We patrol road and cable tunnels on foot, which is slow and puts people near gas and smoke.
We want a rail-mounted inspection robot, delivered with its charging station and a first section of track.

1. Volume: 80 sets a year. The track section is straight and gives at least 2.5 m of travel. The same parts must continue it for hundreds of metres.
2. Camera: zoom camera with its own light, 0.3 kg of payload. Pan without limit at 60 degrees/s with 0.75 N m. Tilt from straight up to straight down at 40 degrees/s with 0.35 N m.
3. Also on board: four-gas, smoke and dust sensing, microphone, loudspeaker, obstacle sensing in both directions, radio link, emergency stop.
4. Travel: 0.8 m/s on patrol, 2 m/s at most. Thrust 135 N continuous and 150 N peak. Gradients to 5 degrees. Our tightest tunnel corner needs a track radius of 3 m.
5. Two hours of patrol, then an unattended recharge within three hours. The station is fed with 230 V through the existing 32 mm conduit.
6. 48 V on board, 500 W at most.
7. Robot within 750 mm long, 400 mm wide and 750 mm high, with the camera at any angle. Robot at most 55 kg, for two fitters. Whole set at most 135 kg, for our tunnel trolley.
8. Carried by the concrete wall. Track centre no more than 500 mm from it. Fitters must be able to correct 5 mm either way in height and in reach.
9. Running into the end of the track at full speed must do no damage.
10. Tunnel air is damp and dusty, and water drips: IP54.
11. Electronics and battery must be reachable with the robot on its track.
12. Cost: aim for a factory cost of 14,000 euros a set, and no more than 25,000 euros of tooling in total.

---

**What the tunnel asks, in numbers**

1. Mass budget. Chassis and carriages 12 kg, drive 10, battery 7, box and covers 11, electronics 5, camera 2.4: about 47 kg, or 461 N. A 5 degree slope pulls with 461 x sin 5 = 40 N; with rolling drag I allow 70 N. An overrun at 2 m/s carries 0.5 x 47 x 2² = 94 J.

2. The bend. With carriages 378 mm apart, the rail's middle bows out by 189² / (2 x 3,000) = 6 mm in a 3 m bend. On a rigid frame the side rollers at one end, 141 and 237 mm from the middle, would lie (237² - 141²) / (2 x 3,000) = 6 mm out of line, and so much play would rattle on straight track. So the robot hangs on two carriages that swivel (3.6 degrees in that bend), with 0.5 mm of play at the side rollers.

**Getting 135 N of grip from a light robot**

3. Driving through a load roller loses: each carries 461 / 4 = 115 N, which at a friction of 0.3 pulls 35 N. A rack gives grip, but must be bought for every metre of tunnel. I press a 166 mm wheel sideways on the rail's web instead.

4. One wheel alone would push its whole force into the guide rollers. An equal wheel on the far side takes it. Each wheel sits on an arm with its own pivot, and a sprung tie rod joins the arms. The spring, of 10 N/mm, is fitted 45 mm long and gives 300 N once the treads have bedded in. It acts 192 mm from the pivot and the wheel 100 mm, so each tread presses with 300 x 192 / 100 = 576 N, and at a friction of 0.3 the driven one pulls 173 N. With 240 N in the spring it would pull 0.3 x 460 = 138 N, short of the 150 N peak. The price is a quarter more load on treads and bearings. The pair floats 7 mm either way to follow the bend.

5. Drive train. 135 N x 0.083 m = 11.2 N m at the wheel. Through a 15:1 reducer at about 90 % the motor gives 0.83 N m; it is rated 1.27. At 2 m/s it turns at 2 / (pi x 0.166) x 60 x 15 = 3,450 rpm, of 4,000 allowed. The reducer bears 40 N m. It is right-angled, so the motor lies flat under the chassis plate. A 25 mm belt of equal pulleys drives the wheel. The reducer's axis is also the arm's pivot, so the belt keeps its length when the arm swings. The motor's brake gives 19 N m at the wheel, which is 19 / 0.083 = 229 N if the treads grip, against 40 N on the slope.

6. The undriven wheel carries the distance encoder, since it doesn't slip under thrust. A tag reader corrects it at markers.

**Track, wall and the end of the line**

7. The rail is an extruded 6063 I-section, 90 x 46 mm. Its lower flange carries the rollers, whose 15 mm treads stay inside the edge. The section is 1,100 mm², so 3.8 m weighs 11 kg. In steel it would weigh 33 kg and take the set from 127 to about 149 kg, over the trolley's limit.

8. Welded steel brackets stand at every splice and near the ends, 2 m apart at most. At that span the robot bends the rail by 461 x 2,000³ / (48 x 69,000 x 1.33 million) = 0.8 mm. The track's centre is 450 mm from the wall. Slots at the anchors and clips give the adjustment. Two pins line up each splice across a 2 mm gap for growth.

9. A magnet trips a limit switch 800 mm before the end damper. On level track the drive, at 150 N, stops in 94 / 150 = 0.63 m. If that fails, the motor still pushes, and down a 5 degree slope an 80 mm hydraulic damper rated 120 J takes 94 + (150 + 40) x 0.08 = 109 J, with 109 / 0.08 = 1.4 kN.

**Keeping water out below an open roof**

10. The roof must be open to the rail, so one sealed housing for everything loses. Electronics go in a sealed lower box; battery, motor and plugs above it are sealed units of IP65 or better under a cover that sheds drips.

11. The box is sand cast in A356 with 5 mm walls and 1 degree of draft. Folded sheet would need welded, leak-tight corners and added sensor seats; die casting breaks the tooling limit. The screws of the battery's mounts and of the bottom plate end in blind threads, so they can't leak; the four post screws pass through the roof under O-rings.

12. Covers and side panels are thermoformed ABS. Injection moulds of this size would use up the 25,000 euros. Both cover halves are one part, turned round, and so are both panels: one tool each.

**A camera that turns for ever**

13. Pan: stepper of 0.26 N m, gears 18:108, so 0.26 x 6 = 1.56 N m before losses, against 0.75. It turns at 60 rpm. A slip ring passes power and Ethernet. The spindle runs in two 6805 bearings.

14. Tilt: stepper of 0.18 N m, gears 18:72, so 0.72 N m before losses, against 0.35. Hard stops limit it to 90 degrees up and down, so plain leads wound as clock springs replace a second slip ring.

15. The head's body is cast aluminium, as heat sink for camera, motor and lamp. The yoke is printed in PA12, which needs no tool at 80 a year.

**Charging without a hand**

16. An inductive pair for 58.4 V x 8 A = 467 W costs more than contacts. Two brass electrodes stand on the arms' pivot posts and run under sprung bronze shoes in the dock. The shoes stay dead until a relay senses the robot.

**Making**

- Plates, trays and dock: laser cut, folded or welded. Wall brackets: sawn sections and laser-cut plates, welded.
- Arms and carriage bases: milled 6061, with the arms' pivot and wheel seats bored in one set-up.
- Shafts, posts, housings: turned. One housing serves both swivels and both wheels, so a batch is 320 a year.
- Treads: rubber moulded on turned aluminium cores.
- Bought: motors, reducer, belt, bearings, dampers, battery, sensors, computer, radio, charger.
- Leads: power cores enter the box through glands; signal leads unplug at sockets on its roof.

**Assembly and service**

1. Bearings into housings and rollers.
2. Arms, wheels, spring and carriages on the chassis plate; then belt and motor from below.
3. Sensors and battery on the box; box to the chassis on four posts.
4. Camera, sensors and board tray on the bottom plate. It hangs on four lanyards while its harness is plugged, then closes on its gasket with twenty screws.
5. Covers. The stop at the rail's far end goes on before the robot, which could otherwise roll off there onto a fitter. Then the robot runs onto the open rail end, and the second stop closes it.

For service the plate hangs open under the robot. The battery slides out endways with the aerial hoods, the covers and its stop off, its leads unplugged and its straps slack.

**Check against the brief**

- 1: travel missed on this first section: 3.05 m between the dampers, but the limit switches leave 3.05 - 2 x 0.8 = 1.45 m for patrol. The magnets must move to 200 mm before the dampers, which leaves 3.05 - 2 x 0.2 = 2.65 m; after a trip at full speed the damper then takes the last 94 - 150 x 0.2 = 64 J. Continuing with the same parts is missed in one point: rail section, clips and brackets repeat, but lengths in mid-track need pin holes at both ends, and these have them at one. Every length must get them at both, tight for the pins at one end and sliding at the other.
- 2: speeds and torques met by calculation; tilt range met, but straight up the camera sees only the robot itself. The buyer must be asked whether it has to see the tunnel's roof; that takes a second camera. Payload met: 0.3 kg at the head's front takes 0.3 x 9.81 x 0.066 = 0.19 of the 0.35 N m.
- 3: met, all units have a place.
- 4: speed, gradient and thrust met by calculation: at a friction of 0.3 the driven tread pulls 0.3 x 576 = 173 N, against a peak of 150. Grip on a wet rail, and the bend, are to be tested. In the bend with new treads as little as 0.2 mm stays between a wheel housing and the chassis plate, so the plate's slots must be widened outwards.
- 5: 720 Wh at an estimated 230 W is about 3 h; recharge 15 / 8 = 1.9 h plus tapering. Both to be tested. Feed met: the 8 mm mains lead fits the 32 mm conduit's 28 mm bore.
- 6: 48 V met; power to be tested. Full thrust at full speed is 150 x 2 = 300 W, or about 390 W with losses, which leaves 110 W for the electronics.
- 7: size met: 674 long, 339 wide, 671 high with the head at its lowest. Masses of 47 and 127 kg are estimates, to be weighed.
- 8: distance and adjustment met: 450 mm, 10 mm either way in height, 8 in reach. The anchors' hold in this concrete isn't shown: their load must be worked out and pull-tested.
- 9: to be tested. 109 of the damper's 120 J is too close on an estimated mass, so a larger one must be fitted.
- 10: to be tested. The upper cover only sheds drips. The tag reader, proximity switch, aerials and gas head must be bought to IP54 or better. The box's walls may hide a casting void, so the first castings are leak-tested.
- 11: met: the bottom plate opens 250 mm downwards, and the battery slides out endways.
- 12: not costed: quotes for parts and tools must be set against the 14,000 and 25,000 euros before release. Thermoforming, sand casting, shared parts and the absence of a rack serve it.
- Trade-off: the spring slackens as treads wear, so its nut must be reset by 1 mm of wear, when 300 - 2 x 1.92 x 10 = 262 N still gives a pull of 151 N, and treads are changed at 2 mm of wear.

**Open points**

Not yet in the model that follows:

- Magnet places, and pin holes at the rails' second ends: they hold up release of the rails.
- Wider slots in the chassis plate, and larger dampers.

design.py (build123d, millimetres) builds the pieces and their assembly, and ends with product, the parts list, where each made piece names the folder of its shop programs. Its other words: bodies: what moves as one, the first standing still; joins: how the copies of a body hold; joints: a tree, each at 0 in the pose drawn; stops: copies that meet at the end of a range; loops: pins that close a linkage; couples: gears, screws, belts and cables; springs: their two ends; cables: drawn only; order: each copy with the way it comes from, and how far; show: about six seconds of the product at work; stands: false if it is held, hung or bolted down; mounted: what a wall, door or bench holds; along: threaded on before the wire is fixed; bends: pressed aside as the other moves; yearly: how many are made in a year; spec: the ratings, loads, sizes and flows of such a product; drives: what moves each axis; tools: tool points with their payload; unit: two parts of one bought reducer or screw. Part 1 of 5:

FILE: design.py
"""Rail-hung tunnel inspection robot, parked under its charging dock.

x runs along the rail and +y towards the tunnel wall. Heights count from the underside of the bottom plate.
"""

import math
from functools import cache

from build123d import *


HANG = 182.2  # bottom plate above the camera's lowest point; the tunnel floor is some 1500 lower
PITCH = {3: 0.5, 4: 0.7, 5: 0.8, 6: 1, 8: 1.25, 10: 1.5, 12: 1.75}  # ISO coarse threads
TAP_DRILL = {3: 2.5, 4: 3.3, 5: 4.2, 6: 5, 8: 6.8, 10: 8.5, 12: 10.2}
CLEAR = {3: 3.4, 4: 4.5, 5: 5.5, 6: 6.6, 8: 9, 10: 11, 12: 14}
WASHERS = {4: (4.3, 9, 0.8), 5: (5.3, 10, 1), 6: (6.4, 12, 1.6), 8: (8.4, 16, 1.6)}  # ISO 7089
CENTRE = [(0, 0)]


def four(x, y):
    return [(-x, -y), (x, -y), (x, y), (-x, y)]


def pair(x, y=0):
    return [(-x, y), (x, y)]


def ring(d, count, start=45):
    return [(d / 2 * math.cos(math.radians(start + k * 360 / count)), d / 2 * math.sin(math.radians(start + k * 360 / count))) for k in range(count)]


def about(centre, spots):
    return [(centre[0] + x, centre[1] + y) for x, y in spots]


# Rail
RAIL_Z, RAIL_H, RAIL_W, RAIL_FLANGE, RAIL_WEB, RAIL_ROOT = 358, 90, 46, 7, 6, 3
RAIL_TOP = RAIL_Z + RAIL_H
SPLICE_X, RAIL_GAP = 378, 2  # a length grows 0.8 against the wall in 30 K, and creeps in its clips
RAIL_LONG, RAIL_SHORT = 2000, 1800
RAIL_ENDS = SPLICE_X - RAIL_GAP / 2 - RAIL_LONG, SPLICE_X + RAIL_GAP / 2 + RAIL_SHORT
RAIL_PINS, RAIL_PIN_D, RAIL_PIN_L, RAIL_PIN_DEPTH = [(0, 4.5), (0, RAIL_H - 4.5)], 4, 30, 14  # keep the two lengths in line
OVERHANG = 200
BRACKET_X = SPLICE_X, RAIL_ENDS[0] + OVERHANG, RAIL_ENDS[1] - OVERHANG  # one at every splice and near each end, 2000 apart at most
CLIP_Y, CLIP_L, CLIP_H, CLIP_REACH, CLIP_BACK, CLIP_HEEL = 33, 30, 13, 20, 12, 4
RAIL_SCREW_X, RAIL_SCREW_Y = 16, 14  # the end stop's screws in the top flange
STOP_T, STOP_W, STOP_FOOT, STOP_Z, STOP_GAP, STOP_CLIP = 10, 100, 116, 316, 16, 60  # end stops
DAMPER_D, DAMPER_L, DAMPER_NOSE, DAMPER_STROKE, DAMPER_CAP = 25, 140, 14, 80, 15  # takes the robot's 94 J at full speed with 1.2 kN
DAMPER_REACH = DAMPER_NOSE + DAMPER_STROKE + DAMPER_CAP
BRAKING, TRIP_T, TRIP_W = 800, 3, 40  # the limit switch trips so far before the damper; the drive stops from full speed in 630

# Lower box and bottom plate
BOX_L, BOX_W, BOX_H, BOX_R, BOX_EDGE, BOX_WALL, BOX_DRAFT = 610, 282, 124, 52, 14, 5, 1
BOX_MID = BOX_H / 2
PLATE_L, PLATE_W, PLATE_T, PLATE_R, PLATE_GAP = 496, 254, 4, 8, 0.5
PLATE_PITCH_X, PLATE_PITCH_Y = 80, 60
PLATE_SCREWS = [(i * PLATE_PITCH_X, j * PLATE_PITCH_Y) for j in range(-2, 3) for i in range(-3, 4) if abs(i) == 3 or abs(j) == 2]
GASKET_T, GASKET_SEAT, GASKET_STEP = 2, 1.5, 5  # free thickness, and the depth and width of its seat
MOUTH_L, MOUTH_W, MOUTH_R, FLANGE_TOP, PLATE_THREAD = 462, 222, 12, 13, 7.5  # opening behind the plate
SENSOR_Y, SENSOR_HOLE, SENSOR_PAD, SENSOR_BOSS, SENSOR_WALL = 90, 30.5, 52, 2, 6
SENSOR_X, BOX_STOCK, SENSOR_CROWN = BOX_L / 2 + SENSOR_BOSS, 2, 0.5
SENSOR_DISH, SENSOR_DISH_R, SENSOR_DISH_H = 47, 2, 6  # each boss is cored out from inside
SUPPORT_BORE, SUPPORT_D, SUPPORT_T = 30.1, 42, 2.5  # a DIN 988 ring lifts the nut out of that dish for its spanner
SENSOR_RING, SENSOR_GROOVE = 36, 3  # an O-ring lies in the milled face of each boss
CORD, SENSOR_SINK, POST_RING = 2, 35.6, 10  # O-rings under the gas head and the chassis posts
END_SENSORS = [(1, -SENSOR_Y), (1, SENSOR_Y), (-1, -SENSOR_Y)]  # which end, and y
TRIM_SCREWS = pair(92, 78)
TRIM_BOSS, TRIM_THREAD, STRAP_BOSS, STUD_THREAD, STUD_DRILL = 12, 6, 12, 7.3, 8.6  # blind threads keep the box tight
GLAND_THREAD, GLAND_PITCH, BUSH_HOLE, ENTRY_ROW = 16, 1.5, 12, 113
GLANDS = {  # M16 x 1.5 entries in the roof for bare cores, which go to screw terminals
    "battery minus": (-177, ENTRY_ROW), "battery plus": (-150, ENTRY_ROW), "plus": (-122, ENTRY_ROW), "minus": (-95, ENTRY_ROW), "motor": (168, -85)}
SOCKETS = {  # M12 sockets in the same thread: what is outside the box unplugs here
    "counter": (45, ENTRY_ROW), "origin": (80, ENTRY_ROW), "reader": (115, ENTRY_ROW), "feedback": (135, -85), "battery": (-212, -35),
    "stop": (-235, 60), "left limit": (-235, -20), "switch": (235, -60), "right limit": (210, -40)}
AERIAL_SOCKETS = {"left aerial": (-235, 20), "right aerial": (235, -20)}  # SMA
ENTRIES = {**GLANDS, **SOCKETS, **AERIAL_SOCKETS}
ENTRY_DEPTH, PLUG, AERIAL_PLUG = 8, (12, 1, 15, 45), (6.35, 0.7, 9, 24)  # thread, pitch, diameter and height of a plug
TETHER_T, TETHER_BARREL, TETHER_D, TETHER_COILS = 1, 10, 2, 6  # four coiled lanyards hold the opened bottom plate 250 under the box
SPEAKER_AT, SPEAKER_GRILLE, SMOKE_AT, SMOKE_GRILLE = (-126, 62), 55, (175, -66), 46
GRILLE_FLANGE, GRILLE_MOUTH, GRILLE_STUDS, STUD_L, STUD_FLANGE = 66, 56, four(27, 27), 10, 0.8  # units behind the grilles
GRILLE_HOLE, GRILLE_PITCH = 3, 4.5
GAS_AT, MIC_AT, MIC_HOLE, VENT_AT = (-126, -62), (193, 0), 20.5, (105, -61)
LAMP_AT, LAMP_L, LAMP_W = (120, 72), 36, 20

# Upper cover, side panels and hoods
COVER_X, COVER_Y, COVER_Z, COVER_TOP, COVER_WALL, COVER_EDGE, COVER_DRAFT = 281, 142, 125, 312, 3, 12, 1
COVER_CHAMFER, NOTCH_X, NOTCH_Z = 45, 114, 296
WELL_X, WELL_Y = 128, 129  # the roof is open over the drive
COVER_SCREWS, BOBBIN_D, BOBBIN_H = [(152, 112), (212, 112)], 15, 15
BUTTON_Y, BUTTON_Z, BUTTON_HOLE = 60, 235, 16.2
LEAD_HOLE, LIMIT_LEAD, AERIAL_LEAD = 12, (257, -32), (-20, 164)
PORT_AT, PORT_D = (-154, 242), 12
PANEL_H, PANEL_WALL, PANEL_BLEND, PANEL_DRAFT, BOND_LINE = 22, 2.5, 4, 4, 0.2
TRIM_HALF = [(152, 60), (215, 123), (238, 123), (238, 238), (218, 258)]
WINDOW_HALF, WINDOW_R, RECESS_SLOPE = [(103, 94), (178, 176), (178, 213)], 10, 0.9
TRIM_T, TRIM_LIP = 2, 20
TRIM_SPACER_D, TRIM_SPACER_L = 10, 23.4
HOOD_X, HOOD_Y, HOOD_Z, HOOD_TOP, HOOD_WALL = 322, 80, 102, 194, 3
HOOD_SCREWS, WELL_NUT = [(y, z) for y in (-66, 66) for z in (142, 180)], (8, 12, 1.5)

# Chassis and battery
CHASSIS_L, CHASSIS_W, CHASSIS_Z, CHASSIS_T = 464, 256, 282, 8
CHASSIS_TOP = CHASSIS_Z + CHASSIS_T
POSTS, POST_D, POST_THREAD = four(205, 100), 20, 18
POST_L = CHASSIS_Z - BOX_H
CHARGING_GLANDS, SHAFT_HOLE_L = {-1: (-70, -14), 1: (-70, 14)}, 84
BATTERY_L, BATTERY_W, BATTERY_H, CRADLE_T, CRADLE_W, CRADLE_LIP = 370, 90, 100, 2, 120, 25
BATTERY_Y = 40  # off centre, where it balances the gear motor; nothing but its stop stands in its way out at +x
PAD_T, PAD_FITTED = 7, 5  # firm closed-cell EPDM
BATTERY_Z = BOX_H + CRADLE_T + PAD_FITTED
STRAP_X, STRAP_REACH, STRAP_W, STRAP_T = 140, 54, 24, 4
STRAP_POSTS = about((0, BATTERY_Y), four(STRAP_X, STRAP_REACH))
STRAP_Z = BATTERY_Z + BATTERY_H + PAD_FITTED
CHOCK_T, CHOCK_W, CHOCK_H, CHOCK_FOOT, CHOCK_SLOT, CHOCK_HOLES = 3, 76, 30, 32, 4, [(20, -13), (20, 13)]  # the battery's bolted stop
CHOCK_AT = BATTERY_L / 2, BATTERY_Y
ROOF_THREADS = STRAP_POSTS + about(CHOCK_AT, CHOCK_HOLES)
READER_X, READER_Y, READER_Z, READER_T, READER_DEPTH = 112, 112, 237, 2, 20
READER_FEET, READER_SCREWS, ORIGIN_SCREWS = pair(30, -16), [(-10, 0), (40, 0)], [(-50, 0), (-30, 0)]

# Bearing housing, shared by the two swivels and the two wheel shafts; z = 0 is the flange's seat
HOUSING_D, HOUSING_FLANGE, HOUSING_FLANGE_T, HOUSING_LOW, HOUSING_HIGH, HOUSING_SCREWS = 56, 78, 10, -30, 34, ring(66, 4)
MAIN_BEARING = (20, 47, 14)  # 6204
BEARING_A, SPACER_L = -27, 22
SPACER_Z = BEARING_A + MAIN_BEARING[2]
BEARING_B = SPACER_Z + SPACER_L
RING_Z = BEARING_B + MAIN_BEARING[2]
SEAL_W, COLLAR_D = 7, 25

# Carriages; x points to the outer end
CARRIAGE_X, AXLE_Z, CHEEK_W, CHEEK_T, CHEEK_Y = 189, 399, 64, 8, 60
BASE_X, BASE_Y, BASE_Z, BASE_H, NOSE_X, NOSE_Y, BASE_R = 62, 50, 324.5, 30, 88, 8, 7
BASE_TOP, BASE_MID = BASE_Z + BASE_H, BASE_Z + BASE_H / 2
CHEEK_SCREW_X, DOWEL_D, SPIGOT_D, SPIGOT_L = 20, 6, 16, 4
ROLLER_D, ROLLER_W, ROLLER_Y, ROLLER_CORE = 68, 26, 7, 52
TREAD_W, TREAD_SQUEEZE = 15, 0.3  # the tread stays inside the flange's edge, and the robot's weight flattens it so much
ROLLER_BEARING, ROLLER_LIP = (12, 28, 8), 4  # 6001
GUIDE_D, GUIDE_W, GUIDE_HUB, GUIDE_X, GUIDE_PLAY = 30, 11, 14, 48, 0.5
GUIDE_Y = RAIL_W / 2 + GUIDE_D / 2 + GUIDE_PLAY
LIFT_X, LIFT_Z, LIFT_SLOT = -76, RAIL_Z - GUIDE_D / 2, 16  # two rollers bear under the flange's edges, and with the load rollers hold the robot in roll
LIFT_HOLE = 10  # their axle has room in it: a set screw lifts it until both rollers press, and its nut clamps it there
CATCH_T, CATCH_TIP, CATCH_BAND, CATCH_GAP = 5, 10, 36, 30
PIN_HEAD, PIN_HEAD_T, LOCKNUT_T = 36, 6, 6
TAB_T, TAB_W, TAB_KEYWAY = 1, 4, 2  # tab washer MB4, and the depth of its keyway
BUFFER_D, BUFFER_L, SWITCH_SCREWS, SWITCH_SIZE = 25, 30, pair(10), (30, 16, 14)
LIMIT_SIZE, LIMIT_RISE = (30, 16, 16), 21.5  # limit switch inside a cheek, above the axle; it passes 12 under its magnet
LIMIT_Y = LIMIT_SIZE[2] / 2 - CHEEK_Y

# Drive
WHEEL_D, WHEEL_W, WHEEL_Z, WHEEL_CORE, WHEEL_RIB, WHEEL_HUB, WHEEL_DISH = 166, 40, 403, 104, 126, 26, 88
WHEEL_Y, WHEEL_SQUEEZE = (WHEEL_D + RAIL_WEB) / 2, 0.5  # the spring flattens each tread on the web
WHEEL_KEY, PULLEY_KEY, KEY_L, PULLEY_BORE = 6, 5, 20, 14
BELT_SPAN, PULLEY_TEETH, BELT_PITCH, BELT_W, PULLEY_Z, PULLEY_L = 100, 32, 5, 25, 244, 32  # 5GT, good for 24 N m; the brake gives 19
PIVOT = (-BELT_SPAN, -WHEEL_Y)
ARM_Z, ARM_SEAT, ARM_TOP, ARM_BOSS, ARM_RING = 296, 313, 342, 44, 84
ROD_X, ROD_Z, ROD_L, ROD_HOLE, LUG_Y, LUG_T, LUG_W = 92, 329, 180, 16, 40, 16, 26
EYE_D, EYE_T, EYE_THREAD = 20, 12, 15  # the tie rod is a DIN 444 swing bolt, hinged on the counter block
EYE_Y, EYE_Z = LUG_Y + LUG_T / 2, ROD_Z - EYE_T / 2
FLOAT = 7  # both wheels swing so far to either side and stay pinched; a bend of 3000 radius asks 6
TREAD_LOSS = 4  # and so much further towards the rail, as their treads bed in and wear
PIVOT_D, PIVOT_FOOT, PIVOT_TOP, BUSH = 20, 40, 345.5, (20, 26, 15, 32, 3)
SPRING_D, SPRING_WIRE, SPRING_COILS, SPRING_FITTED, SPRING_FREE = 28, 3.2, 7, 45, 79  # 300 N once the treads have bedded in, and 576 N on each wheel
SEAT_D, SEAT_T, SEAT_HOLE, WASHER_D, WASHER_T = 40, 4, 12, 32, 5
MOTOR_MIDDLE = (0, 2)  # the motor's plate and posts stand towards the rail, clear of the belt as it swings with the arm
MOTOR_PLATE_Z, MOTOR_PLATE_T, MOTOR_POSTS, MOTOR_SLOT = 234, 8, about(MOTOR_MIDDLE, four(38, 38)), 6
MOTOR_PLATE_L, MOTOR_PLATE_W, MOTOR_POST_L = 104, 96, CHASSIS_Z - MOTOR_PLATE_Z - MOTOR_PLATE_T
JACK_GAP, JACK_T, JACK_W, JACK_FOOT, JACK_SCREWS, JACK_THREAD = 8, 4, 40, 28, [(-19, -8), (-19, 8)], 18  # a screw through this lug draws the belt tight
JACK_AT = PIVOT[0] - MOTOR_PLATE_L / 2 - JACK_GAP, PIVOT[1]
SERVO_SIDE, SERVO_L, REDUCER_DROP, REDUCER_REACH, REDUCER_PILOT, REDUCER_SCREWS, REDUCER_RATIO = 60, 150, 70, 58, 40, ring(52, 4), 15
SERVO_Z, SERVO_SCREWS = MOTOR_PLATE_Z - REDUCER_DROP, ring(70, 4)
ENCODER_Z, ENCODER_D, ENCODER_L, ENCODER_LEAF, ENCODER_POSTS = 265.5, 50, 27, 0.5, pair(35)  # rides on the counter wheel's shaft; its leaf keeps it from turning
ENCODER_POST_L = ARM_Z - ENCODER_Z - ENCODER_LEAF
INSULATOR_D, INSULATOR_H, TERMINAL_T, ELECTRODE_D, ELECTRODE_TOP = 30, 24, 1, 16, 465  # the near electrode passes 30 under the stay chains
ELECTRODE_Z = PIVOT_TOP + INSULATOR_H + TERMINAL_T

# Board tray
TRAY_L, TRAY_W, TRAY_Z, TRAY_T, TRAY_POSTS, TRAY_SLOT = 450, 210, 44, 3, four(216, 96), (130, 0, 64, 30)
TRAY_TOP = TRAY_Z + TRAY_T
SOCKET_H, BOARD_T, BOARD_POST = 6, 1.6, 8
BOARD_Z = TRAY_TOP + BOARD_POST
UNITS = {  # middle, size and sockets of each bought module
    "Fuse block": ((-140, 82), (104, 40, 26), {**{key: (x, 88) for key, (x, _) in GLANDS.items() if key != "motor"}, "24": (-182, 70), "12": (-152, 70), "drive": (-120, 70), "switch": (-100, 70)}),
    "Contactor": ((-62, 80), (44, 40, 32), {"in": (-74, 70), "out": (-50, 70), "coil": (-62, 92)}),
    "Converter 24 V": ((-180, 33), (74, 50, 26), {"in": (-204, 40), "out": (-160, 25)}),
    "Converter 12 V": ((-92, 20), (74, 50, 26), {"in": (-118, 34), "switch": (-68, 34), "computer": (-68, 8), "radio": (-118, 6)}),
    "Computer": ((-108, -58), (120, 84, 32), {"power": (-80, -28), "lan": (-58, -50), "serial": (-58, -85), "radar": (-155, -88), "battery": (-155, -30)}),
    "Radio bridge": ((-198, -42), (44, 92, 22), {"power": (-190, -6), "left": (-206, -26), "lan": (-188, -48), "right": (-204, -68)}),
    "Network switch": ((8, 77), (80, 48, 24), {"power": (-22, 64), "computer": (-2, 64), "radio": (18, 64), "camera": (38, 64)}),
    "Servo driver": ((150, -62), (120, 70, 32), {"power": (102, -40), "motor": GLANDS["motor"], "feedback": SOCKETS["feedback"], "bus": (150, -38)})}
CONTROL_AT, CONTROL_L, CONTROL_W, CONTROL_HOLES = (131, 64), 158, 76, four(75, 34) + [(0, -22), (0, 22)]
CONTROL_PITCH, CONTROL_ROW = 15.5, 32
CONTROL_PLUGS = {name: ((k - 4) * CONTROL_PITCH, side * CONTROL_ROW) for side, names in (
    (1, ["supply", "coil", "stop", "left limit", "counter", "origin", "reader", "right limit", "far sonar"]),
    (-1, ["computer", "camera", "speaker", "gas", "lamp", "bus", "mic", "smoke", "near sonar"])) for k, name in enumerate(names)}
STEPPER_AT, STEPPER_L, STEPPER_W, STEPPER_HOLES = (24, -76), 108, 56, four(50, 24)
STEPPER_PLUGS = {"supply": (34, 23), "pan": (17, 23), "tilt": (-4, 23), "home": (-28, 23)}

# Pan-tilt camera; the head looks along -x
PAN, TILT, TILT_Z = 12, -7, -126
CAMERA_D, CAMERA_BAND, CAMERA_LOW, CAMERA_HUB, CAMERA_HUB_TOP, CAMERA_SCREWS = 156, 146, -11, 56, 10, ring(115, 4)
CAMERA_SEAT = 140  # its gasket lies outside this
PAN_BEARING, PAN_SEAL, RETAINER_T, RETAINER_SCREWS = (25, 37, 7), (28, 40, 5), 2, ring(47, 3, 60)  # 6805
PAN_SEAT = CAMERA_HUB_TOP - 2 * PAN_BEARING[2]
SPINDLE_FLANGE, SPINDLE_FLANGE_T, SPINDLE_D, SPINDLE_BORE, SPINDLE_TOP, SPINDLE_SCREWS = 56, 5, 20, 12.1, 36, ring(44, 4)
SPINDLE_RING, SPINDLE_RING_W = 30, 3  # an O-ring in a groove of the flange seals it to the yoke, round the cable way
YOKE_WAY, YOKE_SEAT_T, INSERT_BOSS = (24, 12), 8, 10  # the cable way lies inside that ring; the screws stand outside it, in blind holes
MODULE, PINION_TEETH, PAN_TEETH, TILT_TEETH, BACKLASH = 0.8, 18, 108, 72, 0.08
PAN_SPAN, TILT_SPAN = MODULE * (PAN_TEETH + PINION_TEETH) / 2, MODULE * (TILT_TEETH + PINION_TEETH) / 2
PAN_GEAR_Z, PAN_GEAR_HUB, GEAR_W, PINION_HUB, PINION_W = 16, (34, 8), 6, (11, 7), 8
TILT_GEAR_Y, TILT_GEAR_HUB, FLAT = 22, (24, 6), 0.8
PAN_MAGNET, TILT_MAGNET, HOME_SCREWS = (-34, 0), (-2, -23), pair(5)  # the tilt homes 5 degrees short of its lower stop
PAN_HOME, TILT_HOME = (-34, 0), (4, -23)
TILT_STOP_R, TILT_PIN_D, TILT_PIN_L, TILT_LUG, TILT_LUG_L = 16, 3, 12, 5.5, 12  # two pins in the tilt gear meet a lug on the frame, straight up and straight down
TRAY_PINS, TRAY_PIN_L, TRAY_PIN_DEPTH = ring(112, 2, 120), 55, 7  # dowels set the tray, and so the pan motor, to the camera base
COUPLER_D, COUPLER_L, COUPLER_Y, COUPLER_Z = 7, 30, 61, -76  # the head's leads unplug in the yoke; each half passes the spindle or the trunnion
NEMA17, NEMA14, NEMA_PILOT = (42.3, 34, 31, 24), (35, 34, 26, 22), 22  # side, length, screw pitch, shaft
SLIP_SCREWS, SLIP_HOLE, SLIP_FLANGE, SLIP_H, SLIP_ROTOR, SLIP_NOSE = ring(35, 3, 180), 14, 2.4, 28, 12, 15
DOG_Z, DOG_D, DOG_T, DOG_W, DOG_L, DOG_PLAY = 37, 18, 6, 3, 4, 1  # a slot in the spindle drives the slip ring's rotor by two loose dogs, so that it floats
HEAD_LEAD, LOOP_Y, LOOP_R, LOOP_W = 3, 63.5, 34, 5  # each lead to the head lies like a clock spring in a chamber of the yoke's hub
LEAD_CLIPS, LEAD_CLIP_Z, LEAD_CLIP_T = (-18, 5), 6.5, 1.6  # and is clipped to the camera frame on the tilt axis
YOKE_D, YOKE_WAIST, YOKE_TOP, YOKE_SKIRT, YOKE_WALL, YOKE_GAP, YOKE_SWING = 152, 132, -13, -63, 3, 47.5, 82
HUB_R, HUB_RIM, HUB_CROWN, CAP_SCREWS = 48, 60, 77, pair(22, 54)
HEAD_FRONT, HEAD_BACK, HEAD_H, HEAD_W, HEAD_EDGE, HEAD_WALL, HEAD_SPLIT = 66, 66, 104, 92, 13, 3, -20
HEAD_CORNERS, HEAD_SCREWS = (30, 20, 46, 32), four(31, 38)
HEAD_BOSS, HEAD_STOP = 10, 5.6  # a ring round each screw sets the squeeze of the gasket
WINDOW_D, WINDOW_T, WINDOW_Z, BEZEL_W, BEZEL_H, BEZEL_RIM = 32, 2, 18, 42, 2, 2
TILT_BEARING, TRUNNION_END, TRUNNION_D, TRUNNION_BORE = (15, 24, 5), 56, 14, 9  # 6802
TILT_SEAL, TILT_PAD = (18, 24, 3), 30
TILT_SEAT = HEAD_W / 2 - TILT_SEAL[2] - TILT_BEARING[2]
FRAME_X, FRAME_Y, FRAME_T, FRAME_SCREWS, BLOCK_HOLES = -10, 13, 2, [(y, z) for y in (-14, 4) for z in (-43, 43)], [(4, -32), (-12, -6)]
VIDEO_AT, LAMP_BOARD, LAMP_HOLES = (-12, -29), (50, 36), pair(13.5)
SINK_L, SINK_W, SINK_H, SINK_SCREWS, SINK_THREAD = 43, 35, 15, [(-10, 0), (2, 0)], 8  # carries the lamp board, and its heat to the frame
LAMP_BOARD_X = FRAME_X - SINK_L - BOARD_T
LEAD_SLOT, TILT_LEAD, HOME_LEAD = (-6, 31), (2, 0), (-20, -34)
LAMP_PLUGS = {"ring": (8, -12), "motor": (-11, -12), "home": (12, 12), "camera": (-12, 12)}

# Charging dock
DOCK_X, DOCK_L, DOCK_W, DOCK_Z, DOCK_H, DOCK_R, DOCK_T = -59, 612, 260, 496, 132, 20, 1.5
DOCK_TOP = DOCK_Z + DOCK_H
DOCK_LID = DOCK_TOP - DOCK_T
DOCK_POST_L, FLOOR_T, DOCK_POSTS = 100, 4, four(262, 110)
HAND_HOLE_AT, HAND_HOLE_L, HAND_HOLE_W = (81, -84), 110, 60  # the breaker is reset from below, beyond the shoe's tip
HATCH_L, HATCH_W, HATCH_T, HATCH_SCREWS = 142, 70, 1.5, pair(63)
LID_EARTH, FLOOR_EARTH = pair(255, -105), (165, -45)
CHARGER_AT, CHARGER_SIZE, CHARGER_FEET = (153, 32), (262, 125, 44), four(110, 45)  # potted, since the hood is open below
CHARGER_SCREWS = about(CHARGER_AT, CHARGER_FEET)
FLOOR_Z = DOCK_LID - DOCK_POST_L - FLOOR_T
STAND_X, STAND_W, STAND_L, STAND_T, STAND_HOLE = (-200, -20), 90, 56, 4, 32
RELAY_AT, RELAY_SCREWS, BREAKER_AT, BREAKER_SCREWS = (-98, 560), four(13, 10.5), (0, 595), pair(26.5)
SHOE_X, SHOE_W, SHOE_T, SHOE_BLOCK, SHOE_SCREWS, SHOE_FIXINGS = -195, 40, 0.8, (60, 40, 40), pair(9), pair(23)
SHOE_LEAD = -44
CONDUIT_D, CONDUIT_WALL, CONDUIT_AT, CONDUIT_TURN, CONDUIT_RISE, CONDUIT_IN, CONDUIT_L = 32, 2, (-80, 575), -10, 27, 28, (231, 530)
SOCKET_D, SOCKET_WALL, SOCKET_L, MAINS_ENTRY = 38, 2.9, 22, (20, 0)  # the conduit is bonded through a welded socket, and the breaker's gland grips the lead
WALL_BUSH = (-72, 538)
LID_GLANDS = [(-190, -110), (-105, -110)]

# Wall bracket and position marker
WALL_Y, WALL_T, WALL_W, WALL_Z, WALL_H, ANCHORS = 450, 8, 232, 130, 550, [(x, z) for x in (-92, 92) for z in (170, 575)]
BEAM_TOP, BEAM_W, BEAM_H, BEAM_T, BEAM_END = 600, 75, 40, 5, -196
TUBE, TUBE_WALL, BRACE_Y, BRACE_ANGLE = 40, 4, 210, 60
SPLICE_L, SPLICE_W, SPLICE_T, SPLICE_CLIPS = 160, 110, 8, four(55, CLIP_Y)
HEIGHT_SLOT, REACH_SLOT = 20, 16  # the rail is levelled at the anchors and lined up at the clips
GUSSET_L, GUSSET_H, GUSSET_T = 40, 35, 6
EYE_RISE, EYE_BORE, LOW_EYE_Z, CHAIN_WIRE, CHAIN_W, CHAIN_PITCH, CHAIN_LINKS = 18, 20, 484, 7, 28, 28, 5
TAKE_UP = 24  # the upper eye slides so far along the beam: the chain is hooked in slack, drawn taut and clamped
MARKER_X, MARKER_W, MARKER_T, MARKER_NEAR, MARKER_FAR, MARKER_TOP, MARKER_Z, MARKER_SLOTS = 640, 44, 3, -50, 190, 555, 500, 12
MARKER_ROWS, TAG_D, TAG_T = (466, 484), 50, 8
MARKER_BOLTS = [p for z in MARKER_ROWS for p in pair(MARKER_SLOTS, z)]


# ---- Features


def disc(d, z0, z1, spots=CENTRE, on=Plane.XY, mode=Mode.ADD):
    with Locations(*[on.location * Pos(x, y, (z0 + z1) / 2) for x, y in spots]):
        Cylinder(d / 2, abs(z1 - z0), mode=mode)


def hole(d, z0, z1, spots=CENTRE, on=Plane.XY):
    disc(d, z0, z1, spots, on, Mode.SUBTRACT)


def slab(x0, x1, y0, y1, z0, z1, mode=Mode.ADD):
    with Locations(((x0 + x1) / 2, (y0 + y1) / 2, (z0 + z1) / 2)):
        Box(abs(x1 - x0), abs(y1 - y0), abs(z1 - z0), mode=mode)


def drill_depth(m, depth):
    return depth + math.ceil(3 * PITCH[m])


def tapped(m, depth, spots, on, drilled=None):
    """Blind threads that go into the face whose plane is given."""
    hole(m, -depth, 0, spots, on)
    hole(TAP_DRILL[m], -(drilled or drill_depth(m, depth)), 0, spots, on)


def reamed(d, depth, on, spots=CENTRE):
    """Blind reamed holes, with the pilot drill's point under them."""
    hole(d, -depth, 0, spots, on)
    hole(d - 0.2, -depth - 0.5, 0, spots, on)
    with Locations(*[on.location * Pos(x, y, -depth - 0.5) for x, y in spots]):
        Cone(0, d / 2 - 0.1, 0.3 * (d - 0.2), align=(Align.CENTER, Align.CENTER, Align.MAX), mode=Mode.SUBTRACT)


def countersunk(m, spots, on, across=None):
    """90 degree seats for ISO 10642 heads, or of the diameter given."""
    r = (across or 2.24 * m) / 2
    with Locations(*[on.location * Pos(x, y) for x, y in spots]):
        Cone(m / 2, r, r - m / 2, align=(Align.CENTER, Align.CENTER, Align.MAX), mode=Mode.SUBTRACT)


def face_at(x, y, z, normal, along=None):
    return Plane((x, y, z), along or ((1, 0, 0) if abs(normal[0]) < 0.5 else (0, 1, 0)), normal)


UP, DOWN, RIGHT, LEFT, FAR, NEAR = (0, 0, 1), (0, 0, -1), (1, 0, 0), (-1, 0, 0), (0, 1, 0), (0, -1, 0)


def corner(a, b, c, r):
    """Start, middle and end of the arc that rounds the corner b."""
    u, v = (a - b).normalized(), (c - b).normalized()
    half = math.radians(u.get_angle(v)) / 2
    return b + u * (r / math.tan(half)), b + (u + v).normalized() * (r / math.sin(half) - r), b + v * (r / math.tan(half))


def outline(points, on=Plane.XY):
    """A sketch through (x, y) points; a third number rounds that corner."""
    at = [Vector(*p[:2]) for p in points]
    arcs = [corner(at[k - 1], at[k], at[(k + 1) % len(at)], p[2]) if len(p) > 2 and p[2] else (at[k],) for k, p in enumerate(points)]
    edges = []
    for arc, following in zip(arcs, arcs[1:] + arcs[:1]):
        if len(arc) == 3:
            edges.append(Edge.make_three_point_arc(*arc))
        if (following[0] - arc[-1]).length > 1e-6:
            edges.append(Edge.make_line(arc[-1], following[0]))
    flat = Face(Wire(edges))
    return on * (flat if flat.normal_at().Z > 0 else -flat)


def oblong(length, width, r, z=0, at=(0, 0)):
    return outline([(x, y, r) for x, y in about(at, four(length / 2, width / 2))], Plane.XY.offset(z))


def both_sides(half):
    return half + [(-p[0], *p[1:]) for p in half[::-1]]


def moved_out(points, by):
    """An anticlockwise polygon with each side moved outward by its own distance."""
    out = []
    for k, b in enumerate(points):
        a, c = points[k - 1], points[(k + 1) % len(points)]
        n, m = [Vector(q[1] - p[1], p[0] - q[0]).normalized() for p, q in ((a, b), (b, c))]
        det = n.X * m.Y - n.Y * m.X
        out.append((b[0] + (by[k - 1] * m.Y - by[k] * n.Y) / det, b[1] + (by[k] * n.X - by[k - 1] * m.X) / det))
    return out


def strip(points, t, r, on):
    """The edge view of a bent strip, from the line through the middle of its thickness."""
    at = [Vector(*p) for p in points]
    normals = [Vector(a.Y - b.Y, b.X - a.X).normalized() for a, b in zip(at, at[1:])]
    sides = []
    for side in (1, -1):
        row = []
        for p, n, m in zip(at, normals[:1] + normals, normals + normals[-1:]):
            q, turn = p + (n + m) * (side * t / 2 / (1 + n.dot(m))), n.cross(m).Z * side
            row.append((q.X, q.Y, 0 if abs(turn) < 1e-9 else r if turn > 0 else r + t))
        sides.append(row)
    return outline(sides[0] + sides[1][::-1], on)


def chamfered(profile):
    """A turned profile of (diameter, z) points as (radius, z); a third number chamfers that corner."""
    at, out = [Vector(p[0] / 2, p[1]) for p in profile], []
    for k, p in enumerate(profile):
        ends = [at[k] + (at[j % len(at)] - at[k]).normalized() * p[2] for j in (k - 1, k + 1)] if len(p) > 2 else [at[k]]
        out += [(q.X, q.Y) for q in ends]
    return out


def turned(profile):
    revolve(outline(chamfered(profile), Plane.XZ), Axis.Z)


def groove(d, floor, ends):
    """The profile points of a groove in the diameter d."""
    return [(d, ends[0]), (floor, ends[0]), (floor, ends[1]), (d, ends[1])]


def tube_profile(inside, outside, length, edge=0.3):
    return [(inside, 0, edge), (outside, 0, edge), (outside, length, edge), (inside, length, edge)]


def hexagon(flats, z0, z1, mode=Mode.ADD):
    extrude(outline(ring(flats / math.cos(math.radians(30)), 6, 0), Plane.XY.offset(z0)), z1 - z0, mode=mode)


def slot(length, width, at, on=Plane.XY, upright=False):
    sizes = (width, length) if upright else (length, width)
    return outline([(x, y, width / 2) for x, y in about(at, four(sizes[0] / 2, sizes[1] / 2))], on)


def spur(teeth, z):
    """Involute teeth of 20 degrees; one points along +x."""
    pitch = MODULE * teeth / 2
    base, tip, root = pitch * math.cos(math.radians(20)), pitch + MODULE, pitch - 1.25 * MODULE
    involute = lambda r: math.tan(math.acos(min(base / r, 1))) - math.acos(min(base / r, 1))
    half = lambda r: (math.pi * MODULE / 2 - BACKLASH) / (2 * pitch) + involute(pitch) - involute(r)
    point = lambda r, turn: Vector(r * math.cos(turn), r * math.sin(turn), z)
    foot, edges = max(base, root), []
    for k in range(teeth):
        middle, following = 2 * math.pi * k / teeth, 2 * math.pi * (k + 1) / teeth
        for side in (-1, 1):
            edges.append(Edge.make_three_point_arc(*[point(r, middle + side * half(r)) for r in (foot, pitch, tip)]))
            if foot > root:
                edges.append(Edge.make_line(*[point(r, middle + side * half(foot)) for r in (root, foot)]))
        edges.append(Edge.make_line(point(tip, middle - half(tip)), point(tip, middle + half(tip))))
        edges.append(Edge.make_line(point(root, middle + half(foot)), point(root, following - half(foot))))
    return Face(Wire(edges))


def grille(at, d):
    rows = range(-8, 9)
    spots = [((i + j % 2 / 2) * GRILLE_PITCH, j * GRILLE_PITCH * math.sqrt(3) / 2) for j in rows for i in (rows if j % 2 else rows[::-1])]
    return about(at, [p for p in spots if math.hypot(*p) <= (d - GRILLE_HOLE) / 2])


# ---- Lower box and bottom plate


@cache
def box_form(wall=0):
    """The box's outside, or its core; both lean away from the parting at half height."""
    x, y, z, lean = BOX_L / 2 - wall, BOX_W / 2 - wall, BOX_MID - wall, math.tan(math.radians(BOX_DRAFT))
    with BuildPart() as form:
        extrude(outline(both_sides([(x, BOX_MID), (x - lean * z, BOX_MID + z, BOX_R - wall)]), Plane.XZ), y + 5, both=True)
        extrude(outline(both_sides([(y, BOX_MID), (y - lean * 2 * z, BOX_MID + 2 * z)]), Plane.YZ), x + 5, both=True, mode=Mode.INTERSECT)
        fillet([e for e in form.edges() if abs(e.center().Y) > y / 2 and e.center().Z > BOX_MID + 1], BOX_EDGE - wall)
        mirror(about=Plane.XY.offset(BOX_MID))
    return form.part


def roof_boss():
    with BuildPart() as boss:
        revolve(outline([(0, 0), (0, -STRAP_BOSS), (5, -STRAP_BOSS), (7, -BOX_WALL, 3), (12, -BOX_WALL), (12, 0)], Plane.XZ), Axis.Z)
    return boss.part


def sensor_dish():
    with BuildPart() as dish:
        disc(SENSOR_DISH, -SENSOR_DISH_H, 0)
        fillet(dish.faces().sort_by(Axis.Z)[-1].edges(), SENSOR_DISH_R)
    return dish.part


def round_mouth(by):
    return oblong(MOUTH_L + 2 * by, MOUTH_W + 2 * by, MOUTH_R + by)


@cache
def box_core():
    with BuildPart() as core:
        add(box_form(BOX_WALL))
        slab(-BOX_L, BOX_L, -BOX_W, BOX_W, 0, FLANGE_TOP, Mode.SUBTRACT)
        with Locations(*[face_at(end * (SENSOR_X - SENSOR_WALL), y, BOX_MID, (end, 0, 0)) for end, y in END_SENSORS]):  # flat seats for the sensors' nuts
            add(sensor_dish())
        with Locations(*[face_at(x, side * (BOX_W / 2 - TRIM_BOSS), z, (0, side, 0)) for x, z in TRIM_SCREWS for side in (-1, 1)]):
            Cone(6, 6 + TRIM_BOSS, TRIM_BOSS, align=(Align.CENTER, Align.CENTER, Align.MIN), mode=Mode.SUBTRACT)
        with Locations(*[(x, y, BOX_H) for x, y in ROOF_THREADS]):
            add(roof_boss(), mode=Mode.SUBTRACT)
        with Locations(*[(x, y, FLANGE_TOP) for x, y in PLATE_SCREWS]):
            Cone(8.5, 4.5, 4, align=(Align.CENTER, Align.CENTER, Align.MIN), mode=Mode.SUBTRACT)
        extrude(round_mouth(0), FLANGE_TOP + 1)
    return core.part


SENSOR_SEATS = [face_at(end * SENSOR_X, y, BOX_MID, (end, 0, 0)) for end, y in END_SENSORS]


def box_casting():
    """The outside as cast: the sensors' bosses have stock for milling, and are crowned for draft."""
    with BuildPart() as casting:
        add(box_form())
        with Locations(*SENSOR_SEATS):
            add(lathe_piece([(0, -SENSOR_WALL), (SENSOR_PAD, -SENSOR_WALL), (SENSOR_PAD, BOX_STOCK), (0, BOX_STOCK + SENSOR_CROWN)]))
        fillet(casting.edges(Select.NEW), 3)
    return casting.part


def make_lower_box():
    with BuildPart() as box:
        add(box_casting())
        slab(-SENSOR_X, SENSOR_X, -BOX_W, BOX_W, -1, BOX_H + 1, Mode.INTERSECT)
        add(box_core(), mode=Mode.SUBTRACT)
        extrude(oblong(PLATE_L + 2 * PLATE_GAP, PLATE_W + 2 * PLATE_GAP, PLATE_R + PLATE_GAP), PLATE_T, mode=Mode.SUBTRACT)
        extrude(round_mouth(GASKET_STEP), PLATE_T + GASKET_SEAT, mode=Mode.SUBTRACT)
        tapped(4, PLATE_THREAD, PLATE_SCREWS, face_at(0, 0, PLATE_T, DOWN))
        hole(CLEAR[8], BOX_H - BOX_WALL - 1, BOX_H, POSTS)
        tapped(5, STUD_THREAD, ROOF_THREADS, Plane.XY.offset(BOX_H), STUD_DRILL)
        hole(GLAND_THREAD, BOX_H - BOX_WALL - 1, BOX_H, ENTRIES.values())
        for seat in SENSOR_SEATS:
            hole(SENSOR_HOLE, -SENSOR_WALL - 1, 1, CENTRE, seat)
            with BuildSketch(seat):
                Circle(SENSOR_RING / 2 + SENSOR_GROOVE)
                Circle(SENSOR_RING / 2, mode=Mode.SUBTRACT)
            extrude(amount=-GASKET_SEAT, mode=Mode.SUBTRACT)
        for side in (-1, 1):
            tapped(4, TRIM_THREAD, pair(TRIM_SCREWS[1][0]), face_at(0, side * BOX_W / 2, TRIM_SCREWS[1][1], (0, side, 0)))
    return box.part


GRILLES = grille(SPEAKER_AT, SPEAKER_GRILLE) + grille(SMOKE_AT, SMOKE_GRILLE)


def make_bottom_plate():
    with BuildPart() as plate:
        extrude(oblong(PLATE_L, PLATE_W, PLATE_R), PLATE_T)
        hole(CAMERA_HUB + 0.5, 0, PLATE_T)
        hole(CLEAR[5], 0, PLATE_T, CAMERA_SCREWS)
        hole(CLEAR[6], 0, PLATE_T, TRAY_PINS)
        hole(SENSOR_HOLE, 0, PLATE_T, [GAS_AT])
        countersunk(30, CENTRE, face_at(*GAS_AT, 0, DOWN), SENSOR_SINK)
        hole(MIC_HOLE, 0, PLATE_T, [MIC_AT])
        hole(12, 0, PLATE_T, [VENT_AT])
        extrude(oblong(LAMP_L + 0.8, LAMP_W + 0.8, 3, 0, LAMP_AT), PLATE_T, mode=Mode.SUBTRACT)
        hole(GRILLE_HOLE, 0, PLATE_T, GRILLES)
        hole(CLEAR[4], 0, PLATE_T, PLATE_SCREWS)
        countersunk(4, PLATE_SCREWS, face_at(0, 0, 0, DOWN))
    return plate.part


def make_plate_gasket():
    with BuildPart() as gasket:
        extrude(round_mouth(GASKET_STEP - 0.5), GASKET_T)
        extrude(round_mouth(0.5), GASKET_T, mode=Mode.SUBTRACT)
    return gasket.part


def make_grille_gasket():
    with BuildPart() as gasket:
        extrude(oblong(GRILLE_FLANGE + 2, GRILLE_FLANGE + 2, 7), GASKET_T)
        hole(GRILLE_MOUTH, 0, GASKET_T)
        hole(WASHERS[4][1], 0, GASKET_T, GRILLE_STUDS)
    return gasket.part


def make_board_tray():
    with BuildPart() as tray:
        extrude(oblong(TRAY_L, TRAY_W, 10), TRAY_T)
        extrude(oblong(*TRAY_SLOT[2:], 10, 0, TRAY_SLOT[:2]), TRAY_T, mode=Mode.SUBTRACT)
        hole(SLIP_HOLE, 0, TRAY_T)
        hole(BUSH_HOLE, 0, TRAY_T, [HOME_LEAD])
        hole(NEMA_PILOT, 0, TRAY_T, [(PAN_SPAN, 0)])  # centres the NEMA 17 motor
        hole(DOWEL_D, 0, TRAY_T, TRAY_PINS)
        hole(CLEAR[3], 0, TRAY_T, PAN_MOTOR_SCREWS)
        hole(CLEAR[5], 0, TRAY_T, CAMERA_SCREWS)
        hole(CLEAR[4], 0, TRAY_T, TRAY_POSTS + UNIT_SCREWS)
        hole(CLEAR[3], 0, TRAY_T, PAN_HOME_SCREWS)
        hole(3, 0, TRAY_T, BOARD_POSTS + SLIP_SCREWS)
    return tray.part


def unit_feet(size):
    return [(side * (size[0] / 2 - 8), side * (size[1] / 2 - 8)) for side in (-1, 1)]


UNIT_SCREWS = [p for at, size, _ in UNITS.values() for p in about(at, unit_feet(size))]
BOARD_POSTS = about(CONTROL_AT, CONTROL_HOLES) + about(STEPPER_AT, STEPPER_HOLES)
PAN_MOTOR_SCREWS = about((PAN_SPAN, 0), four(NEMA17[2] / 2, NEMA17[2] / 2))
PAN_HOME_SCREWS = about(PAN_HOME, [(y, x) for x, y in HOME_SCREWS])


def circuit_board(length, width, holes):
    with BuildPart() as board:
        extrude(oblong(length, width, 0), BOARD_T)
        hole(3.2, 0, BOARD_T, holes)
    return board.part


def make_control_board():
    return circuit_board(CONTROL_L, CONTROL_W, CONTROL_HOLES)


def make_camera_board():
    return circuit_board(STEPPER_L, STEPPER_W, STEPPER_HOLES)


def make_lamp_board():
    return circuit_board(*LAMP_BOARD, LAMP_HOLES)


# ---- Upper cover


COVER_LEAN = math.tan(math.radians(COVER_DRAFT))
ROOF_SEAT = COVER_TOP - COVER_SCREWS[0][1] * COVER_LEAN
HOOD_FOOT = COVER_X - HOOD_SCREWS[-1][0] * COVER_LEAN + WELL_NUT[2]
BUTTON_FACE = face_at(COVER_X - BUTTON_Y * COVER_LEAN, -BUTTON_Y, BUTTON_Z, (1, -COVER_LEAN, 0), UP)
ROOF_SCREWS = [(side * x, -y) for x, y in COVER_SCREWS for side in (-1, 1)]
WELL_NUTS = [(y, z) for y, z in HOOD_SCREWS if y < 0]


@cache
def cover_form(wall=0):
    """The near half of the cover as it lies in its hollow tool; the rounded foot is trimmed off."""
    ramp = COVER_TOP - NOTCH_Z
    side = both_sides([(COVER_X, COVER_Z - 52), (COVER_X, COVER_TOP - COVER_CHAMFER), (COVER_X - COVER_CHAMFER, COVER_TOP), (NOTCH_X + ramp, COVER_TOP), (NOTCH_X, NOTCH_Z)])
    radii = [50 - wall, 32 - wall, 32 - wall, 18 - wall, 8 + wall]
    with BuildPart() as form:
        extrude(outline([(*p, r) for p, r in zip(moved_out(side, [-wall] * len(side)), radii + radii[::-1])], Plane.XZ), COVER_Y - wall, taper=COVER_DRAFT)
        fillet(form.faces().sort_by(Axis.Y)[0].edges(), COVER_EDGE - wall)
    return form.part

def make_cover_half():
    with BuildPart() as cover:
        add(cover_form())
        add(cover_form(COVER_WALL), mode=Mode.SUBTRACT)
        slab(-BOX_L, BOX_L, -BOX_W, -0.2, COVER_Z, COVER_TOP + 1, Mode.INTERSECT)
        extrude(oblong(2 * WELL_X, 2 * WELL_Y, 10, CHASSIS_Z), 40, mode=Mode.SUBTRACT)
        hole(HOUSING_D + 3, CHASSIS_TOP, COVER_TOP, pair(CARRIAGE_X))
        extrude(slot(LEAD_HOLE - 2 * LIMIT_LEAD[1], LEAD_HOLE, (LIMIT_LEAD[0], 0), Plane.XY.offset(CHASSIS_Z - 10), True), 40, mode=Mode.SUBTRACT)  # slides over the limit switch's lead
        hole(CLEAR[4], CHASSIS_TOP, COVER_TOP, ROOF_SCREWS)
        hole(WELL_NUT[0], -BOX_L, BOX_L, WELL_NUTS, Plane.YZ)
        hole(LEAD_HOLE, COVER_X - 9, COVER_X, [AERIAL_LEAD], Plane.YZ)
        hole(BUTTON_HOLE, -9, 1, CENTRE, BUTTON_FACE)
        hole(PORT_D, COVER_Y - 9, COVER_Y, [PORT_AT], Plane.XZ)
    return cover.part


TRIM_BEND = 2 * TRIM_T
TRIM_LIPS = [1, 0, 0, 0, 0, 0, 0, 0, 1, 1]  # the sides of the outline that are folded back
TRIM_FACE = moved_out(both_sides(TRIM_HALF), [-TRIM_BEND * lip for lip in TRIM_LIPS])


@cache
def panel_form(wall=0, foot=0):
    """The side panel's outside, or the tool that it is drawn over; z points out of the robot."""
    steep = math.tan(math.radians(PANEL_DRAFT))
    slopes = [steep, steep, 1, 1, 1, 1, 1, steep, steep, steep]
    radii = [14 - wall, 8 + wall, 8 - wall, 14 - wall, 14 - wall]

    def rim(z):
        points = moved_out(TRIM_FACE, [s * (PANEL_H - z) - wall * math.hypot(1, s) for s in slopes])
        return outline([(*p, r) for p, r in zip(points, radii + radii[::-1])], Plane.XY.offset(z))

    def recess(z):
        points = moved_out(both_sides(WINDOW_HALF), [wall * math.hypot(1, RECESS_SLOPE) - (PANEL_H - z) * RECESS_SLOPE] * 6)
        return outline([(*p, WINDOW_R - 3 + 0.7 * wall) for p in points], Plane.XY.offset(z))

    with BuildPart() as form:
        loft([rim(foot), rim(PANEL_H - wall)], ruled=True)
        loft([recess(PANEL_WALL - wall), recess(PANEL_H + 1)], ruled=True, mode=Mode.SUBTRACT)
        fillet(form.faces().filter_by(Plane.XY).sort_by(Axis.Z)[-1].edges(), PANEL_BLEND - wall)
    return form.part


def make_side_panel():
    with BuildPart() as panel:
        add(panel_form())
        add(panel_form(PANEL_WALL, -1), mode=Mode.SUBTRACT)
        hole(TRIM_SPACER_D + 1, 0, PANEL_H, TRIM_SCREWS)
        hole(PORT_D + 4, 0, PANEL_H, [PORT_AT])
    return panel.part


def make_trim_frame():
    """Of plastic, since the tag reader looks through it."""
    with BuildPart() as trim:
        extrude(outline([(*p, r) for p, r in zip(TRIM_FACE, [0, 0, 6, 12, 12, 12, 12, 6, 0, 0])]), TRIM_T)
        for a, b, lip in zip(TRIM_FACE, TRIM_FACE[1:] + TRIM_FACE[:1], TRIM_LIPS):
            if lip:
                run = Vector(*b) - Vector(*a)
                way = run.normalized()
                edge = Plane(Vector(*b) - way * 2, Vector(way.Y, -way.X), -way)
                out = TRIM_BEND - TRIM_T / 2
                extrude(strip([(-1, TRIM_T / 2), (out, TRIM_T / 2), (out, -TRIM_LIP)], TRIM_T, TRIM_T, edge), run.length - 4)
        extrude(outline([(*p, WINDOW_R) for p in both_sides(WINDOW_HALF)]), TRIM_T, mode=Mode.SUBTRACT)
        hole(CLEAR[4], 0, TRIM_T, TRIM_SCREWS)
        hole(PORT_D, 0, TRIM_T, [PORT_AT])
    return trim.part


TRIM_SPACER = tube_profile(CLEAR[4], TRIM_SPACER_D, TRIM_SPACER_L)


def make_trim_spacer():
    with BuildPart() as spacer:
        turned(TRIM_SPACER)
    return spacer.part


def make_antenna_hood():
    with BuildPart() as hood:
        slab(HOOD_FOOT, HOOD_X, -HOOD_Y, HOOD_Y, HOOD_Z, HOOD_TOP)
        fillet([e for e in hood.edges() if e.center().X > HOOD_FOOT + 1], 4)
        slab(HOOD_FOOT, HOOD_X - HOOD_WALL, -HOOD_Y + HOOD_WALL, HOOD_Y - HOOD_WALL, HOOD_Z + HOOD_WALL, HOOD_TOP - HOOD_WALL, Mode.SUBTRACT)
        disc(13, HOOD_FOOT, HOOD_X - 1, HOOD_SCREWS, Plane.YZ)
        hole(8.5, HOOD_FOOT + 4, HOOD_X, HOOD_SCREWS, Plane.YZ)
        hole(CLEAR[4], HOOD_FOOT, HOOD_X, HOOD_SCREWS, Plane.YZ)
        hole(2 * BOX_R + 5, -HOOD_Y, HOOD_Y, [(BOX_L / 2 - BOX_R, BOX_H - BOX_R)], Plane.XZ)  # it follows the box's shoulder
    return hood.part


# ---- Pan-tilt camera

CAMERA_BASE = [(PAN_SEAL[1], CAMERA_LOW, 0.5), (CAMERA_BAND, CAMERA_LOW, 1), (CAMERA_BAND, -5), (CAMERA_D, -5, 0.5), (CAMERA_D, -GASKET_SEAT),
               (CAMERA_SEAT, -GASKET_SEAT), (CAMERA_SEAT, 0), (CAMERA_HUB, 0), (CAMERA_HUB, CAMERA_HUB_TOP, 0.5), (PAN_BEARING[1], CAMERA_HUB_TOP, 0.5),
               (PAN_BEARING[1], PAN_SEAT), (33, PAN_SEAT), (33, CAMERA_LOW + PAN_SEAL[2]), (PAN_SEAL[1], CAMERA_LOW + PAN_SEAL[2])]
RETAINER_THREAD = 6


def make_camera_base():
    with BuildPart() as base:
        turned(CAMERA_BASE)
        tapped(5, STUD_THREAD, CAMERA_SCREWS, Plane.XY, STUD_DRILL)
        reamed(DOWEL_D, TRAY_PIN_DEPTH, Plane.XY, TRAY_PINS)
        tapped(3, RETAINER_THREAD, RETAINER_SCREWS, Plane.XY.offset(CAMERA_HUB_TOP))
    return base.part


def make_camera_gasket():
    with BuildPart() as gasket:
        disc(CAMERA_D - 2, 0, GASKET_T)
        hole(CAMERA_SEAT + 0.4, 0, GASKET_T)
    return gasket.part


def make_bearing_retainer():
    with BuildPart() as retainer:
        disc(CAMERA_HUB, 0, RETAINER_T)
        hole(34, 0, RETAINER_T)
        hole(CLEAR[3], 0, RETAINER_T, RETAINER_SCREWS)
    return retainer.part


SPINDLE_LOW = YOKE_TOP - SPINDLE_FLANGE_T
ROTOR_ROOM, ROTOR_FLOOR, DOG_SLOT = SLIP_ROTOR + 2 * DOG_PLAY, TRAY_TOP - SLIP_NOSE - 2, DOG_W + 2 * DOG_PLAY
SPINDLE_GROOVE = 23.9, (CAMERA_HUB_TOP, CAMERA_HUB_TOP + 1.3)  # DIN 471
SPINDLE = [(SPINDLE_BORE, SPINDLE_LOW), (SPINDLE_FLANGE, SPINDLE_LOW, 0.5), (SPINDLE_FLANGE, YOKE_TOP, 0.3), (PAN_SEAL[0], YOKE_TOP), (PAN_SEAL[0], PAN_SEAT, 0.3),
           (PAN_BEARING[0], PAN_SEAT), *groove(PAN_BEARING[0], *SPINDLE_GROOVE),
           (PAN_BEARING[0], PAN_GEAR_Z, 0.5), (SPINDLE_D - 0.03, PAN_GEAR_Z), (SPINDLE_D - 0.03, SPINDLE_TOP, 0.5),
           (ROTOR_ROOM, SPINDLE_TOP, 0.5), (ROTOR_ROOM, ROTOR_FLOOR), (SPINDLE_BORE, ROTOR_FLOOR)]
SPINDLE_FLAT = (PAN_GEAR_Z + 1, SPINDLE_TOP)


def make_pan_spindle():
    with BuildPart() as spindle:
        turned(SPINDLE)
        slab(SPINDLE_D / 2 - FLAT, SPINDLE_D, -SPINDLE_D, SPINDLE_D, *SPINDLE_FLAT, Mode.SUBTRACT)
        slab(-DOG_SLOT / 2, DOG_SLOT / 2, -SPINDLE_D, SPINDLE_D, SPINDLE_TOP - DOG_L, SPINDLE_TOP, Mode.SUBTRACT)
        hole(CLEAR[4], SPINDLE_LOW, YOKE_TOP, SPINDLE_SCREWS)
        countersunk(4, SPINDLE_SCREWS, Plane.XY.offset(YOKE_TOP))
        with BuildSketch(Plane.XY.offset(SPINDLE_LOW)):
            Circle(SPINDLE_RING / 2 + SPINDLE_RING_W)
            Circle(SPINDLE_RING / 2, mode=Mode.SUBTRACT)
        extrude(amount=GASKET_SEAT, mode=Mode.SUBTRACT)
    return spindle.part


DOG_COLLAR = tube_profile(SLIP_ROTOR + 0.1, DOG_D, DOG_T + DOG_L)


def make_dog_collar():
    """z = 0 faces the board tray."""
    with BuildPart() as collar:
        turned(DOG_COLLAR)
        for side in (-1, 1):
            slab(side * DOG_W / 2, side * DOG_D, -DOG_D, DOG_D, DOG_T, DOG_T + DOG_L, Mode.SUBTRACT)
        hole(3, 0, DOG_D, [(0, DOG_T / 2)], Plane.XZ)
    return collar.part


def gear_blank(teeth, bore, hub, width):
    tip = MODULE * (teeth + 2)
    return [(bore, 0), (hub[0], 0, 0.3), (hub[0], hub[1]), (tip, hub[1]), (tip, hub[1] + width), (bore, hub[1] + width, 0.3)]


def gear(teeth, bore, hub, width, screw, magnet=None, magnet_z=0):
    """A spur gear above its hub, with a set screw along +x."""
    with BuildPart() as wheel:
        extrude(spur(teeth, hub[1]), width, UP)
        turned([(0, 0), (hub[0], 0, 0.3), (hub[0], hub[1]), (0, hub[1])])
        revolve(outline([(0, 0), (bore / 2, 0), (bore / 2, hub[1] + width - 0.3), (bore / 2 + 0.3, hub[1] + width), (0, hub[1] + width)], Plane.XZ), Axis.Z, mode=Mode.SUBTRACT)
        hole(screw, 0, hub[0], [(0, hub[1] / 2)], Plane.YZ)
        if magnet:
            hole(6.1, hub[1], hub[1] + width, [magnet])
    return wheel.part


def make_pan_gear():
    return gear(PAN_TEETH, SPINDLE_D, PAN_GEAR_HUB, GEAR_W, 4, PAN_MAGNET)


TILT_PIN_OFF = (TILT_LUG + TILT_PIN_D) / 2
TILT_PINS = [(TILT_PIN_OFF, side * math.sqrt(TILT_STOP_R**2 - TILT_PIN_OFF**2)) for side in (1, -1)]


def make_tilt_gear():
    with BuildPart() as wheel:
        add(gear(TILT_TEETH, TRUNNION_D, TILT_GEAR_HUB, GEAR_W, 3, TILT_MAGNET))
        hole(TILT_PIN_D, TILT_GEAR_HUB[1], TILT_GEAR_HUB[1] + GEAR_W, TILT_PINS)
    return wheel.part


def make_pinion():
    return gear(PINION_TEETH, 5, PINION_HUB, PINION_W, 3)


@cache
def hub_form():
    """The domed end of a yoke arm, about the y axis."""
    with BuildPart() as hub:
        with BuildSketch():
            with BuildLine():
                Polyline((0, HUB_CROWN), (0, YOKE_GAP), (HUB_R, YOKE_GAP), (HUB_R, HUB_RIM - 3))
                Spline((HUB_R, HUB_RIM - 3), (HUB_R - 9, HUB_RIM + 8), (0, HUB_CROWN), tangents=[(0, 1), (-1, 0)])
            make_face()
        revolve(axis=Axis.Y)
    return hub.part


@cache
def yoke_form(wall=0):
    r, waist, top = YOKE_D / 2 - wall, YOKE_WAIST / 2 - wall, YOKE_TOP - wall
    with BuildPart() as form:
        with BuildSketch(Plane.XZ):
            with BuildLine():
                Polyline((waist - 2, TILT_Z), (0, TILT_Z), (0, top), (r - 2, top), (r, top - 2), (r, YOKE_TOP - 20))
                Spline((r, YOKE_TOP - 20), (waist + 2, YOKE_SKIRT - 22), (waist - 2, TILT_Z), tangents=[(0, -1), (0, -1)])
            make_face()
        revolve(axis=Axis.Z)
        for side in (-1, 1):
            x = HUB_R - 1 - wall
            extrude(outline([(side * x, TILT_Z - 1), (side * YOKE_D, TILT_Z - 1), (side * YOKE_D, YOKE_SKIRT + wall), (side * x, YOKE_SKIRT + wall, 8 + wall)], Plane.XZ), YOKE_D, both=True, mode=Mode.SUBTRACT)
        hole(2 * (YOKE_SWING + wall), -YOKE_GAP - wall, YOKE_GAP + wall, [(0, TILT_Z)], Plane.XZ)
    return form.part


CAP_INSERTS = [(x, side * y) for x, y in CAP_SCREWS for side in (-1, 1)]
LOOP_IN, LOOP_OUT = LOOP_Y - LOOP_W / 2, LOOP_Y + LOOP_W / 2


def lead_way():
    """The hollow of one hub, about the tilt axis. Two ribs grip the loop's outer end, and a channel leads up to the coupler."""
    grip = 0.45 * HEAD_LEAD
    with BuildPart() as way:
        disc(2 * LOOP_R, -LOOP_OUT, -YOKE_GAP - YOKE_WALL, CENTRE, Plane.XZ)
        slab(-HUB_R, HUB_R, 0, LOOP_IN, -HUB_R, 16, Mode.SUBTRACT)
        for wall, tip in ((LOOP_IN, LOOP_Y - grip), (LOOP_OUT, LOOP_Y + grip)):
            slab(LOOP_R - 6.5, LOOP_R, wall, tip, 0, 6, Mode.SUBTRACT)
        slab(-6, 6, TRUNNION_END + 1, COUPLER_Y + 4, 0, COUPLER_Z - TILT_Z)
        disc(TILT_BEARING[0], -LOOP_Y, 0, CENTRE, Plane.XZ)
    return way.part
